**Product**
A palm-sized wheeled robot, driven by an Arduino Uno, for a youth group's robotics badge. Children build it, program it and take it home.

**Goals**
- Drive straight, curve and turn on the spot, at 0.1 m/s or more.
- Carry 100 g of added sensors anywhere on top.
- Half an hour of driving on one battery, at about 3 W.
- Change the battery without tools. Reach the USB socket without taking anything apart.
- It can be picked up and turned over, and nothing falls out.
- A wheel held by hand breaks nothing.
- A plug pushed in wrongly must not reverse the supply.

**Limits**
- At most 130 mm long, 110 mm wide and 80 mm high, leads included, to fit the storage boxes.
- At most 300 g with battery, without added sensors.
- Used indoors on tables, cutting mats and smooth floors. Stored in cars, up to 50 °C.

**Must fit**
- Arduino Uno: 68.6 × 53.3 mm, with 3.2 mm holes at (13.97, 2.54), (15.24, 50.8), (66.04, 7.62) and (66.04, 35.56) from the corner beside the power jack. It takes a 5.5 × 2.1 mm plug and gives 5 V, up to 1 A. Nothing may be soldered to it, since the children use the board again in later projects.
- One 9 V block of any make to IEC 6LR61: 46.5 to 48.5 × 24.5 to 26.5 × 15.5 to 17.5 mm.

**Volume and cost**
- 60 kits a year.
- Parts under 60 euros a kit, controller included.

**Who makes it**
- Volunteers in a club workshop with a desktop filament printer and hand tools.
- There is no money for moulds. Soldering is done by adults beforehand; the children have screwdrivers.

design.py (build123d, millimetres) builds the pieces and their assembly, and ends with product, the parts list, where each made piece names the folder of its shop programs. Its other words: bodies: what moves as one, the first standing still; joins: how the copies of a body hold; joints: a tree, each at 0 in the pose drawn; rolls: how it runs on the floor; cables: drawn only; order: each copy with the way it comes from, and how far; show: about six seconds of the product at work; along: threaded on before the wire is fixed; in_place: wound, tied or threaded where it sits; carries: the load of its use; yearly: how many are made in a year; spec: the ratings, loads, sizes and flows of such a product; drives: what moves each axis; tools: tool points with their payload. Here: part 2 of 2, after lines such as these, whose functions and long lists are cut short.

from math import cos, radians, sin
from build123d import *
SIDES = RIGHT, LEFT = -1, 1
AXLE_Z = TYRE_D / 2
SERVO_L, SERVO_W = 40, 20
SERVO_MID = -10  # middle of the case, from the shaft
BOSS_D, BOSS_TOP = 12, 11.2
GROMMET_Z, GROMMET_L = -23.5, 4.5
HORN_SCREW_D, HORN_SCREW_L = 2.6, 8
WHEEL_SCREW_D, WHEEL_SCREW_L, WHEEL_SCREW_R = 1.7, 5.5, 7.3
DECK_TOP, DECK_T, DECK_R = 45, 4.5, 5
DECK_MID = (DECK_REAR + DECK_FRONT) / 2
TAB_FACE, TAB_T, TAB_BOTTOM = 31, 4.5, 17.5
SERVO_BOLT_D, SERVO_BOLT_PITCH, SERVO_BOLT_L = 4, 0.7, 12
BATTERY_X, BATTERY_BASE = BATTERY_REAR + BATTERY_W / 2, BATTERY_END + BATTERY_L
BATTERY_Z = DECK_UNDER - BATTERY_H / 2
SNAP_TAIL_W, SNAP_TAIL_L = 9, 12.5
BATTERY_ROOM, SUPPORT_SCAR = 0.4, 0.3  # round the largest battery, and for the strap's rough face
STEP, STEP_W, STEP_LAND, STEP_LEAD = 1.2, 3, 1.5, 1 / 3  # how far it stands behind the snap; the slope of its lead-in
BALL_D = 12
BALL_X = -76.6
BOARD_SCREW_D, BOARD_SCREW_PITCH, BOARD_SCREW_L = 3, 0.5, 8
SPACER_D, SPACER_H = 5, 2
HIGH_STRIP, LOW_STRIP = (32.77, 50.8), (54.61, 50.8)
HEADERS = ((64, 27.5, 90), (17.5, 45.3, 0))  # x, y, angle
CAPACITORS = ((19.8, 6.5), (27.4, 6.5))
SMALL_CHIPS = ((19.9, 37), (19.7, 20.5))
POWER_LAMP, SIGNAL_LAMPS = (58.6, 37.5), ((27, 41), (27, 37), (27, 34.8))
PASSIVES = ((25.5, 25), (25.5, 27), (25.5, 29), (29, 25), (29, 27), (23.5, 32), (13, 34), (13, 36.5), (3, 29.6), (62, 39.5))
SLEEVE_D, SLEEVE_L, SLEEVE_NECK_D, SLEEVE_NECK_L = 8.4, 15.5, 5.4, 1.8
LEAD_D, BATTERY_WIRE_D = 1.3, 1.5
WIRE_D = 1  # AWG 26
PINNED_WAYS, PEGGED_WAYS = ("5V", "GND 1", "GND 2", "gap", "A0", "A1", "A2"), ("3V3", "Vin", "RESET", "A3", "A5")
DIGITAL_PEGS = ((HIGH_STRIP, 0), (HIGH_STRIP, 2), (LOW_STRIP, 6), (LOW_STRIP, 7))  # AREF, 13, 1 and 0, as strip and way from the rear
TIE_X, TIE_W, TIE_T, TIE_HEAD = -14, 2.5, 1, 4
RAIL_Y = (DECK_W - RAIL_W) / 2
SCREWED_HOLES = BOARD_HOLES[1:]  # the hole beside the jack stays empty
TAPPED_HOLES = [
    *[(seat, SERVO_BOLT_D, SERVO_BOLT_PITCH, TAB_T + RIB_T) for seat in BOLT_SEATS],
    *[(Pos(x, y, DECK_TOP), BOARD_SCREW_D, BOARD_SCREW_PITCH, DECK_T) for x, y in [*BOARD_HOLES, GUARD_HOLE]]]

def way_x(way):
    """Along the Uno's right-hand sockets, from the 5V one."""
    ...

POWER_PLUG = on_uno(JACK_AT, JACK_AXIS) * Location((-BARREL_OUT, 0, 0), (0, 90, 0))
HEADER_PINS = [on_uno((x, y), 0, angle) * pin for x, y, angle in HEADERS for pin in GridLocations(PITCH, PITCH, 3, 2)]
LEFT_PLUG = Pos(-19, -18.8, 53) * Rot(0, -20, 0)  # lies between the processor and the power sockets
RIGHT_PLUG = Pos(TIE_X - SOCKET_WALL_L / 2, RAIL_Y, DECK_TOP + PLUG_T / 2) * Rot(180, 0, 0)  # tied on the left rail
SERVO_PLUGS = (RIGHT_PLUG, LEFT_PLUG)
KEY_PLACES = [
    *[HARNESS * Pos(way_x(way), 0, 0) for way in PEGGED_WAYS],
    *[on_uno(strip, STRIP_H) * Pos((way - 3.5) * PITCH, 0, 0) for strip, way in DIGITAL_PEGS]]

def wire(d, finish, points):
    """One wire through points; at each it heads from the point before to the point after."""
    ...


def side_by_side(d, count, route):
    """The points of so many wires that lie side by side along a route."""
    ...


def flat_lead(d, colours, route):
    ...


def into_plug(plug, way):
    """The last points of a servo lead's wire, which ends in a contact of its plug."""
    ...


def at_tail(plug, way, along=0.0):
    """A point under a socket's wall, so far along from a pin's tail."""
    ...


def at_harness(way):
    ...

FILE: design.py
def in_power_plug(depth):
    """A point on the power plug's axis, so deep in its tail."""
    return (POWER_PLUG * Pos(0, 0, depth - SLEEVE_L - SLEEVE_NECK_L)).position


def under_deck(side):
    # From the servo's grommet, back between the two servos, and out round the case's rear corner
    grommet_x, grommet_y = SERVO_MID + SERVO_L / 2 + GROMMET_L, TAB_FACE + GROMMET_Z
    rows = ((grommet_x, grommet_y), (17.3, 8.6), (21, 10.2), (24.5, 9), (26, 5.6), (24.4, 2.2), (20.5, 1),
            (10, 1), (-10, 1), (-21, 1), (-26, 1.05), (-29.7, 2.5), (-31.5, 6))
    return [((x, side * y, AXLE_Z), (0, 0, side)) for x, y in rows]


def servo_lead(route, plug):
    runs = side_by_side(LEAD_D, len(CONTACTS), route)
    return [wire(LEAD_D, f"{colour} plastic", run + into_plug(plug, way)) for run, (colour, way) in zip(runs, CONTACTS.items())]


def harness_wire(colour, *points):
    return wire(WIRE_D, f"{colour} plastic", points)


CONTACTS = {"black": 1, "red": 0, "white": -1}  # ground, 5 V and signal, across a servo plug

# The right lead climbs through the notch and lies on the battery, so that this slides out under it
RIGHT_ROUTE = under_deck(RIGHT) + [
    ((-31.6, -10.5, 30.8), (0, 0, -1)), ((-31.8, -15.2, 33), (0, -1, -2)), ((-33.2, -18, 36.8), (0, -2, -1)), ((-36.4, -18.7, 40.4), (0, -1, 0)),
    ((-40.5, -18.4, 42.2), (0, -1, 0)), ((-44.4, -18.4, 42.1), (0, -1, 0)), ((-48.1, -20.4, 41.6), (1, -1, 0)), ((-49.6, -24.6, 41.4), (1, 0, 0)),
    ((-50, -28.2, 42.9), (1, 0, 0)), ((-50.7, -29.7, 46.3), (1, 0, 0)), ((-50.8, -29.5, 49.9), (1, 1, 0)), ((-48.8, -28.4, 53.2), (0, 3, 1)), ((-44.3, -26.5, 55.5), (0, 1, 2)),
    ((-37, -24.5, 58), (0, 1, 2)), ((-30, -23, 61.3), (0, 1, 2)), ((-23.5, -21, 63.6), (0, 1, 1)), ((-17, -18, 64.5), (0, 2, -1)),
    ((-10.7, -15.3, 62.6), (0, 1, -2)), ((-3.8, -14.1, 59.9), (0, 0, -1)), ((2.3, -15.2, 57.5), (0, 0, -1)), ((10, -16.3, 54.8), (0, 0, -1)),
    ((16, -15.4, 53.2), (0, 0, -1)), ((19.8, -11, 52.5), (-1, 0, -2)), ((20.5, -5, 53), (-1, 0, -1)), ((20.5, 3, 54.3), (-1, 0, -1)),
    ((20.5, 11, 55.2), (-1, 0, -1)), ((21.3, 19, 55.5), (-1, 0, 0)), ((21, 26, 54.5), (-2, 0, 1)), ((18.8, 31.5, 51.5), (-1, -1, 1)),
    ((14.5, 34.6, 48.6), (0, -1, 2)), ((9.5, 35.4, 47.2), (0, 2, 3)), ((3, RAIL_Y, 46.3), (0, 1, 0))]

# The left lead passes under the leaf spring and round the battery's base
LEFT_ROUTE = under_deck(LEFT) + [
    ((-31.7, 10, 28.8), (0, 0, 1)), ((-33, 14, 26.3), (0, 0, 1)), ((-36.3, 17.3, 24.9), (0, 0, 1)), ((-39.2, 20.5, 24.8), (0, 0, 1)),
    ((-40.3, 24, 25.1), (0, 0, 1)), ((-42.5, 27, 25.8), (0, 0, 1)), ((-46.5, 28.2, 26.8), (0, 0, 1)), ((-52.5, 28.3, 29), (0, -1, 2)),
    ((-59, 28.3, 34.5), (1, -2, 1)), ((-61.2, 27.3, 44), (1, -1, 0)), ((-61.5, 25.8, 48.7), (1, -1, 0)), ((-59.8, 24, 52.4), (1, -1, -1)),
    ((-56.5, 22.3, 54.7), (0, -2, -1)), ((-51.5, 20.3, 55.5), (0, -1, 0)), ((-46, 18.6, 54.9), (0, -1, 2)), ((-41.5, 16, 54.3), (0, 0, 1)),
    ((-36.5, 14, 55), (0, 0, 1)), ((-31, 12.5, 56.7), (0, 0, 1)), ((-24.5, 10.5, 60), (0, 0, 1)), ((-17, 8, 62.7), (0, 0, 1)),
    ((-8.5, 4, 65), (0, 0, 1)), ((0, -1, 66.2), (0, 0, 1)), ((6, -7, 66.3), (0, 0, 1)), ((9.2, -12.6, 65), (1, 0, 2)),
    ((9.4, -17, 62.6), (1, -1, 2)), ((7, -19.5, 60.7), (1, -2, 2)), ((3.5, -19.7, 59.8), (0, -2, 1)), ((0, -19.1, 59.3), (0, -1, 0))]

# The harness's run to the right servo's socket: round the Uno's front edge and onto the left rail
HARNESS_RUN = side_by_side(WIRE_D, len(CONTACTS), [
    ((9.6, -17.3, 51.6), (0, -1, 0)), ((13, -15.4, 51.4), (1, -2, 0)), ((15.6, -11.6, 49.3), (2, -1, 0)), ((16.4, -6, 46.5), (1, 0, 0)),
    ((16.3, 1, 45.6), (1, 0, 0)), ((16.2, 9, 45.6), (1, 0, 0)), ((13.4, 16, 45.6), (1, 0, 0)), ((12.3, 23, 45.6), (1, 0, 0)),
    ((10.2, 28.2, 45.6), (1, 1, 0)), ((5.5, 30.4, 46.6), (0, 1, 0)), ((0.5, 32.4, 48.4), (0, 1, 0)), ((-4.5, 34.8, 49), (0, 1, 0))])
BLACK_RUN, RED_RUN, WHITE_RUN = [run + [at_tail(RIGHT_PLUG, way, along) for along in (11, 5, 0)] for run, way in zip(HARNESS_RUN, CONTACTS.values())]
BLACK_TAIL, RED_TAIL, WHITE_TAIL = [at_tail(LEFT_PLUG, way) for way in CONTACTS.values()]

BATTERY_ROUTE = [
    ((BATTERY_X, -23.3, BATTERY_Z - SNAP_TAIL_L), (-1, -2, 0)), ((-56.9, -24, 17), (0, -2, 1)), ((-60.5, -25.3, 16.5), (0, -1, 1)), ((-64.3, -26.3, 18.5), (1, -1, 1)),
    ((-66.3, -27, 22.5), (2, -1, 0)), ((-66.3, -27.3, 27), (2, -1, 0)), ((-64.5, -27.2, 33.5), (2, -1, 0)), ((-62, -26.3, 40), (2, -1, 0)),
    ((-61.2, -24.8, 45.2), (2, -1, 0)), ((-60, -21.5, 48.5), (1, 0, 0)), ((-59.6, -16.5, 50.1), (3, 1, 0)), ((-62, -13, 52.9), (1, 1, -1)),
    ((-67, -12.3, 55), (0, 0, -1)), ((-73, -11.6, 55.4), (0, 0, -1)), ((-78.5, -10, 54.5), (0, 0, -1)), ((-82, -11.3, 54.2), (0, 0, -1)),
    ((-83.3, -14.6, 54.4), (0, 0, -1)), ((-81.7, -17.7, 54.8), (0, 0, -1)), (in_power_plug(-1), (0, 0, -1)), (in_power_plug(3), (0, 0, -1))]

# Supply rails
#   9 V: the battery, about 2 ohm inside, by snap, red and black pair and barrel plug to the Uno's jack. Pulling the plug cuts everything.
#        It has no fuse: its own resistance limits a short circuit, and the Uno's diode blocks it when reversed.
#   5 V: the Uno's regulator, which limits at about 1 A and shuts down when hot. The board takes 0.05 A and each servo 0.15 A running.
#        A servo at rest is 8.3 ohm: one that starts or stalls takes 0.6 A. Both at once meet the limit for the 30 ms of a start; the rail then
#        dips to 4 V, or 3.4 V on a part-used battery (8 V, 3 ohm), and stays over the processor's reset level of 2.7 V.
# Drives: each servo holds its own motor and bridge, and takes 1 to 2 ms pulses on the white wire. Wires bear 2 A, pins and plugs 3 A.
#   The harness plug stands in the Uno's 5V, GND and A0 to A2 sockets. Pegs in RESET, 3V3 and Vin keep it out of the power sockets when shifted or turned round.
#   Pegs in A3 and A5 keep it from sitting in the analog sockets alone, and pegs in AREF, 13, 1 and 0 keep it out of the digital ones.
#   Left servo: flat lead to Servo plug-2 in Servo socket-2; black to GND, red to 5V, white to A0.
#   Right servo: flat lead to Servo plug-1 in Servo socket-1; black and red loop on from Servo socket-2, white to A1.
# There is no brake, encoder, sensor, fan or stop button.
cables = [
    *flat_lead(BATTERY_WIRE_D, ("black", "red"), BATTERY_ROUTE),
    *servo_lead(RIGHT_ROUTE, RIGHT_PLUG),
    *servo_lead(LEFT_ROUTE, LEFT_PLUG),
    # From the harness plug down behind the sockets, and under the left servo's plug to its socket
    harness_wire("red", at_harness("5V"), (-13, -22.9, 59.4), (-9, -22.4, 59.6), (-4.5, -22.3, 59.6), (-1, -22.2, 58.2), (0.4, -21.6, 54.8), (-1, -20.2, 51.2), (-5, -19.1, 49.5), (-12, -18.8, 49.2), RED_TAIL),
    harness_wire("black", at_harness("GND 2"), (-8, -23.3, 59.6), (-4.3, -23.1, 60.3), (-0.6, -22.1, 59.5), (1.8, -21.9, 56), (1.4, -20, 52.4), (-1.8, -17.6, 50.5), (-6.5, -16.4, 49.5), (-12, -16.3, 49.2), BLACK_TAIL),
    harness_wire("white", at_harness("A0"), (-0.6, -23.3, 59.4), (2.5, -22.2, 58.4), (4.1, -22.1, 55), (2.8, -22.1, 51.3), (-1, -21.9, 49.4), (-12, -21.4, 49.2), WHITE_TAIL),
    # On to the right servo's socket
    harness_wire("black", BLACK_TAIL, (-18, -15.4, 49.2), (-8, -15.3, 49.2), (0, -15.4, 49.2), (5, -15.7, 50.2), *BLACK_RUN),
    harness_wire("red", RED_TAIL, (-18, -17.8, 49.2), (-8, -17.6, 49.2), (0, -17.3, 49.2), (5, -17.2, 50.2), *RED_RUN),
    harness_wire("white", at_harness("A1"), (2.2, -23.1, 59.4), (4.9, -22.6, 58.2), (6, -21.7, 55.2), (7, -20, 52.8), *WHITE_RUN),
]

IVORY = "#e9dcae plastic"
SERVO_RATED, SERVO_STALL, SERVO_RPM = 0.1, 0.31, 50  # N m at the shaft, on 5 V
SERVO = f"standard continuous-rotation hobby servo 4.8 to 6 V, {SERVO_STALL} N m, {SERVO_RPM} rpm, with lead"
UNO = "Arduino Uno R2 controller board, 7 to 12 V in, 5 V 1 A out"
SNAP = "9 V battery snap clip, T type"
POWER = "DC barrel plug 5.5 x 2.1, 2 A"
SOCKET = "three-way polarised servo header 2.54 mm, right-angle tails, 3 A"
PIN_PLUG = "eight-way low-profile pin header 2.54 mm, 3 A"


def part_of(unit, finish, grams):
    return {"bought": unit, "finish": finish, "grams": grams}


pieces = {
    "Frame": {"folder": "frame", "material": "ABS", "finish": IVORY,
              "threads": [{"male": False, "d": d, "pitch": pitch, "from": list(place.position), "to": list((place * Pos(0, 0, -length)).position)}
                          for place, d, pitch, length in TAPPED_HOLES]},
    "Wheel": {"folder": "wheel", "material": "ABS", "finish": IVORY},
    "Guard": {"folder": "guard", "material": "ABS", "finish": IVORY},
    "Tyre": {"bought": "O-ring 50 x 3.5 NBR 70", "material": "rubber NBR", "finish": "black rubber", "grams": 2},
    "Ball": {"bought": f"BALL {BALL_D}", "finish": "chrome"},
    "Servo case": part_of(SERVO, "black plastic", 35),
    "Servo output": {**part_of(SERVO, "white plastic", 2), "material": "PA6"},
    "Servo plug": {"bought": "three-way servo plug 2.54 mm, 3 A", "finish": "black plastic", "grams": 0.5},
    "Servo socket": part_of(SOCKET, "black plastic", 0.15),
    "Servo socket pin": part_of(SOCKET, "tin", 0.04),
    "Harness plug": part_of(PIN_PLUG, "black plastic", 0.1),
    "Harness pin": part_of(PIN_PLUG, "tin", 0.03),
    "Key peg": {"bought": "polarising peg for 2.54 mm sockets", "material": "PA6", "finish": "black plastic", "grams": 0.01},
    "Cable tie": {"bought": f"nylon cable tie {TIE_W} x 100", "material": "PA6", "finish": "black plastic", "grams": 0.15},
    "Horn": {"bought": "round servo horn 21 mm, 25T", "material": "PA6", "finish": "black plastic", "grams": 1},
    "Servo bolt": {"bought": f"ISO7045 M{SERVO_BOLT_D}x{SERVO_BOLT_L}", "finish": "blackened steel"},
    "Horn screw": {"bought": f"TAPPING {HORN_SCREW_D}x{HORN_SCREW_L}", "finish": "blackened steel"},
    "Wheel screw": {"bought": f"brass round-head self-tapping screw {WHEEL_SCREW_D} x {WHEEL_SCREW_L}", "material": "brass C260", "finish": "brass", "grams": 0.2,
                    "threads": [{"male": True, "d": WHEEL_SCREW_D, "pitch": -0.6, "from": [0, 0, 0], "to": [0, 0, -WHEEL_SCREW_L]}]},
    "Board screw": {"bought": f"ISO7045 M{BOARD_SCREW_D}x{BOARD_SCREW_L}", "finish": "brass"},
    "Spacer": {"bought": f"nylon spacer M3, {SPACER_D} x {SPACER_H}", "material": "PA6", "finish": "black plastic", "grams": 0.04},
    "Uno board": {**part_of(UNO, "#173a6b paint", 11.5), "material": "FR4"},
    "Uno six-way socket": part_of(UNO, "black plastic", 0.5),
    "Uno eight-way socket": part_of(UNO, "black plastic", 0.7),
    "Uno header base": part_of(UNO, "black plastic", 0.1),
    "Uno header pin": part_of(UNO, "tin", 0.025),
    "Uno USB socket": part_of(UNO, "nickel", 3),
    "Uno USB tongue": part_of(UNO, "white plastic", 0.2),
    "Uno power jack": part_of(UNO, "black plastic", 1.4),
    "Uno processor": part_of(UNO, "#222222 plastic", 3.4),
    "Uno processor legs": part_of(UNO, "tin", 0.2),
    "Uno capacitor base": part_of(UNO, "black plastic", 0.05),
    "Uno capacitor": part_of(UNO, "aluminium", 0.3),
    "Uno crystal": part_of(UNO, "nickel", 0.5),
    "Uno reset switch": part_of(UNO, "#222222 plastic", 0.15),
    "Uno reset button": part_of(UNO, "brass", 0.15),
    "Uno regulator": part_of(UNO, "black plastic", 0.1),
    "Uno fuse": part_of(UNO, "#3f7d4a plastic", 0.03),
    "Uno chip": part_of(UNO, "black plastic", 0.06),
    "Uno power LED": part_of(UNO, "#4dff5a plastic", 0.01),
    "Uno signal LED": part_of(UNO, "#d9c58a plastic", 0.01),
    "Uno passive": part_of(UNO, "#b9a98c plastic", 0.01),
    "Battery": {"bought": "9 V alkaline battery 6LR61, 550 mAh", "finish": "black paint", "grams": 45},
    "Battery snap": part_of(SNAP, "black plastic", 1.2),
    "Snap plus socket": part_of(SNAP, "nickel", 0.5),
    "Snap minus stud": part_of(SNAP, "nickel", 0.5),
    "Power plug": part_of(POWER, "black plastic", 1.2),
    "Power plug barrel": part_of(POWER, "nickel", 2),
}


def copies(piece, count):
    return [f"{piece}-{k + 1}" for k in range(count)]


UNO_COUNTS = {"Uno six-way socket": 2, "Uno eight-way socket": 2, "Uno header base": len(HEADERS), "Uno header pin": len(HEADER_PINS),
              "Uno processor legs": 2, "Uno capacitor base": len(CAPACITORS), "Uno capacitor": len(CAPACITORS), "Uno chip": len(SMALL_CHIPS),
              "Uno signal LED": len(SIGNAL_LAMPS), "Uno passive": len(PASSIVES)}
UNO_COPIES = [copy for piece, entry in pieces.items() if entry.get("bought") == UNO for copy in copies(piece, UNO_COUNTS.get(piece, 1))]
UNO_MOUNTS = {"Uno USB tongue-1": ("Uno USB socket-1", "crimp"), "Uno reset button-1": ("Uno reset switch-1", "crimp"),
              **{copy: ("Uno processor-1", "press") for copy in copies("Uno processor legs", 2)}}
SNAP_TERMINALS = ["Snap plus socket-1", "Snap minus stud-1"]
DRIVES = ((1, "right wheel", RIGHT), (2, "left wheel", LEFT))


SOCKET_PINS = {n: copies("Servo socket pin", 3 * n)[-3:] for n, _, _ in DRIVES}
HARNESS_PINS = copies("Harness pin", len(PINNED_WAYS))
KEY_PEGS = copies("Key peg", len(KEY_PLACES))
KEY_STRIPS = [
    *[f"Uno six-way socket-{1 if way_x(way) < way_x('gap') else 2}" for way in PEGGED_WAYS],
    *[f"Uno eight-way socket-{1 if strip == HIGH_STRIP else 2}" for strip, _ in DIGITAL_PEGS]]


def connector_steps(n):
    """Plug and socket are pushed together in the hand, and then laid in their place."""
    lead_side = list(Plane(SERVO_PLUGS[n - 1]).x_dir)
    return [
        {"group": f"connector {n}", "steps": [
            {"put": [f"Servo socket-{n}", *SOCKET_PINS[n]]},
            {"put": [f"Servo plug-{n}"], "from": lead_side, "travel": 12}]},
        {"put": [f"@connector {n}"], "from": [0, 0, 1], "travel": 25}]


def drive_steps(n, side):
    """The servo rises between its tabs; the wheel is built aside and pushed onto the spline."""
    out = [0, side, 0]
    return [
        {"put": [f"Servo case-{n}", f"Servo output-{n}"], "from": [0, 0, -1], "travel": 45},
        {"put": [f"Servo bolt-{2 * n - 1}", f"Servo bolt-{2 * n}"], "from": out, "travel": 20},
        {"group": f"wheel {n}", "steps": [
            {"put": [f"Wheel-{n}"]},
            {"put": [f"Horn-{n}"], "from": out, "travel": 12},
            {"put": [f"Wheel screw-{2 * n - 1}", f"Wheel screw-{2 * n}"], "from": out, "travel": 12},
            {"put": [f"Tyre-{n}"], "from": out, "travel": 12}]},
        {"put": [f"@wheel {n}"], "from": out, "travel": 20},
        {"put": [f"Horn screw-{n}"], "from": out, "travel": 15}]


product = {
    "name": "Two-wheel Arduino robot",
    "yearly": 60,  # kits for a youth group
    "pieces": pieces,
    "bodies": {
        "frame": ["Frame-1"],
        **{body: [f"Servo output-{n}", f"Horn-{n}", f"Horn screw-{n}", f"Wheel-{n}", f"Tyre-{n}", f"Wheel screw-{2 * n - 1}", f"Wheel screw-{2 * n}"] for n, body, _ in DRIVES},
        "ball": ["Ball-1"]},
    "joins": [
        ["Battery-1", "Frame-1", "snap"],
        ["Ball-1", "Frame-1", "snap"],
        # The Uno comes built; its plastic housings and bases are held by their soldered pins
        *[[copy, *UNO_MOUNTS.get(copy, ("Uno board-1", "solder"))] for copy in UNO_COPIES[1:]],
        *[[peg, strip, "press"] for peg, strip in zip(KEY_PEGS, KEY_STRIPS)],
        *[[pin, "Harness plug-1", "press"] for pin in HARNESS_PINS],
        *[[pin, f"Servo socket-{n}", "press"] for n, pins in SOCKET_PINS.items() for pin in pins],
        # Spring contacts grip the pins, and a hand pulls them out
        *[[pin, f"Uno six-way socket-{1 if way_x(way) < way_x('gap') else 2}", "press"] for pin, way in zip(HARNESS_PINS, PINNED_WAYS) if way != "gap"],
        *[[pin, f"Servo plug-{n}", "press"] for n, pins in SOCKET_PINS.items() for pin in pins],
        *[["Cable tie-1", copy, "tie"] for copy in ("Frame-1", "Servo socket-1")],
        *[[terminal, "Battery snap-1", "crimp"] for terminal in SNAP_TERMINALS],
        *[[terminal, "Battery-1", "clamp"] for terminal in SNAP_TERMINALS],  # each socket is a sprung crown that clips over its stud
        ["Power plug barrel-1", "Uno power jack-1", "press"]],  # the jack's spring contact holds it, and a hand pulls it out
    "joints": [
        *[{"name": body, "type": "hinge", "on": "frame", "moves": body, "at": [0, side * (TAB_FACE + BOSS_TOP), AXLE_Z], "axis": [0, 1, 0]} for _, body, side in DRIVES],
        # The ball turns without end about every axis
        {"name": "caster", "type": "ball", "on": "frame", "moves": "ball", "at": [BALL_X, 0, BALL_D / 2], "axis": [0, 1, 0], "range": [-180, 180]}],
    "drives": [{"joint": body, "by": [f"Servo case-{n}", f"Servo output-{n}"], "rated": SERVO_RATED, "peak": SERVO_STALL, "speed": 6 * SERVO_RPM} for n, body, _ in DRIVES],
    "tools": [{"on": "Frame-1", "at": [DECK_MID, 0, DECK_TOP], "payload_kg": 0.1}],
    "rolls": {"along": [1, 0, 0], "wheels": [*[[body, f"Tyre-{n}"] for n, body, _ in DRIVES], ["caster.turn", "Ball-1"]]},
    "cables": cables,
    "order": [
        {"put": ["Frame-1"]},
        {"put": ["Ball-1"], "from": [0, 0, -1], "travel": 15},
        *[step for n, _, side in DRIVES for step in drive_steps(n, side)],
        {"put": copies("Spacer", len(SCREWED_HOLES)), "from": [0, 0, 1], "travel": 20},
        {"put": UNO_COPIES, "from": [0, 0, 1], "travel": 25},
        {"put": copies("Board screw", len(SCREWED_HOLES)), "from": [0, 0, 1], "travel": 25},
        {"put": ["Guard-1"], "from": [0, 0, 1], "travel": 25},
        {"put": [f"Board screw-{len(SCREWED_HOLES) + 1}"], "from": [0, 0, 1], "travel": 25},
        {"put": KEY_PEGS, "from": [0, 0, 1], "travel": 10},
        # Servo plugs and power plug come on their leads, and go up through the rear window before the battery is in
        # The harness is soldered at the bench, and comes with both sockets and its plug on its wires
        *[step for n, _, _ in DRIVES for step in connector_steps(n)],
        {"put": ["Harness plug-1", *HARNESS_PINS], "from": [0, 0, 1], "travel": 15},
        {"put": ["Cable tie-1"], "in_place": "tied"},
        {"group": "battery", "steps": [
            {"put": ["Battery-1"]},
            {"put": ["Battery snap-1", *SNAP_TERMINALS], "from": [0, -1, 0], "travel": 15}]},
        {"put": ["@battery"], "path": [[STEP + BATTERY_ROOM, 0, 0], [0, -70, 0]]},
        {"put": ["Power plug-1", "Power plug barrel-1"], "from": [-1, 0, 0], "travel": 30}],
    "show": [
        {"light": True, "seconds": 0.5},
        {"move": {"roll": 220}, "seconds": 2.2},
        {"move": {"roll": -50}, "seconds": 2.7},
        {"move": {"roll": 0}, "seconds": 0.6}],
    "carries": [{"on": ["Frame-1"], "newtons": 1}],
    "spec": {
        "grams": 223,
        "size": [115, 99, None], "volts": 9, "watts": 3, "run_hours": 0.5,
        "loads": [{"joint": body, "newton_metres": SERVO_STALL} for _, body, _ in DRIVES]},
}
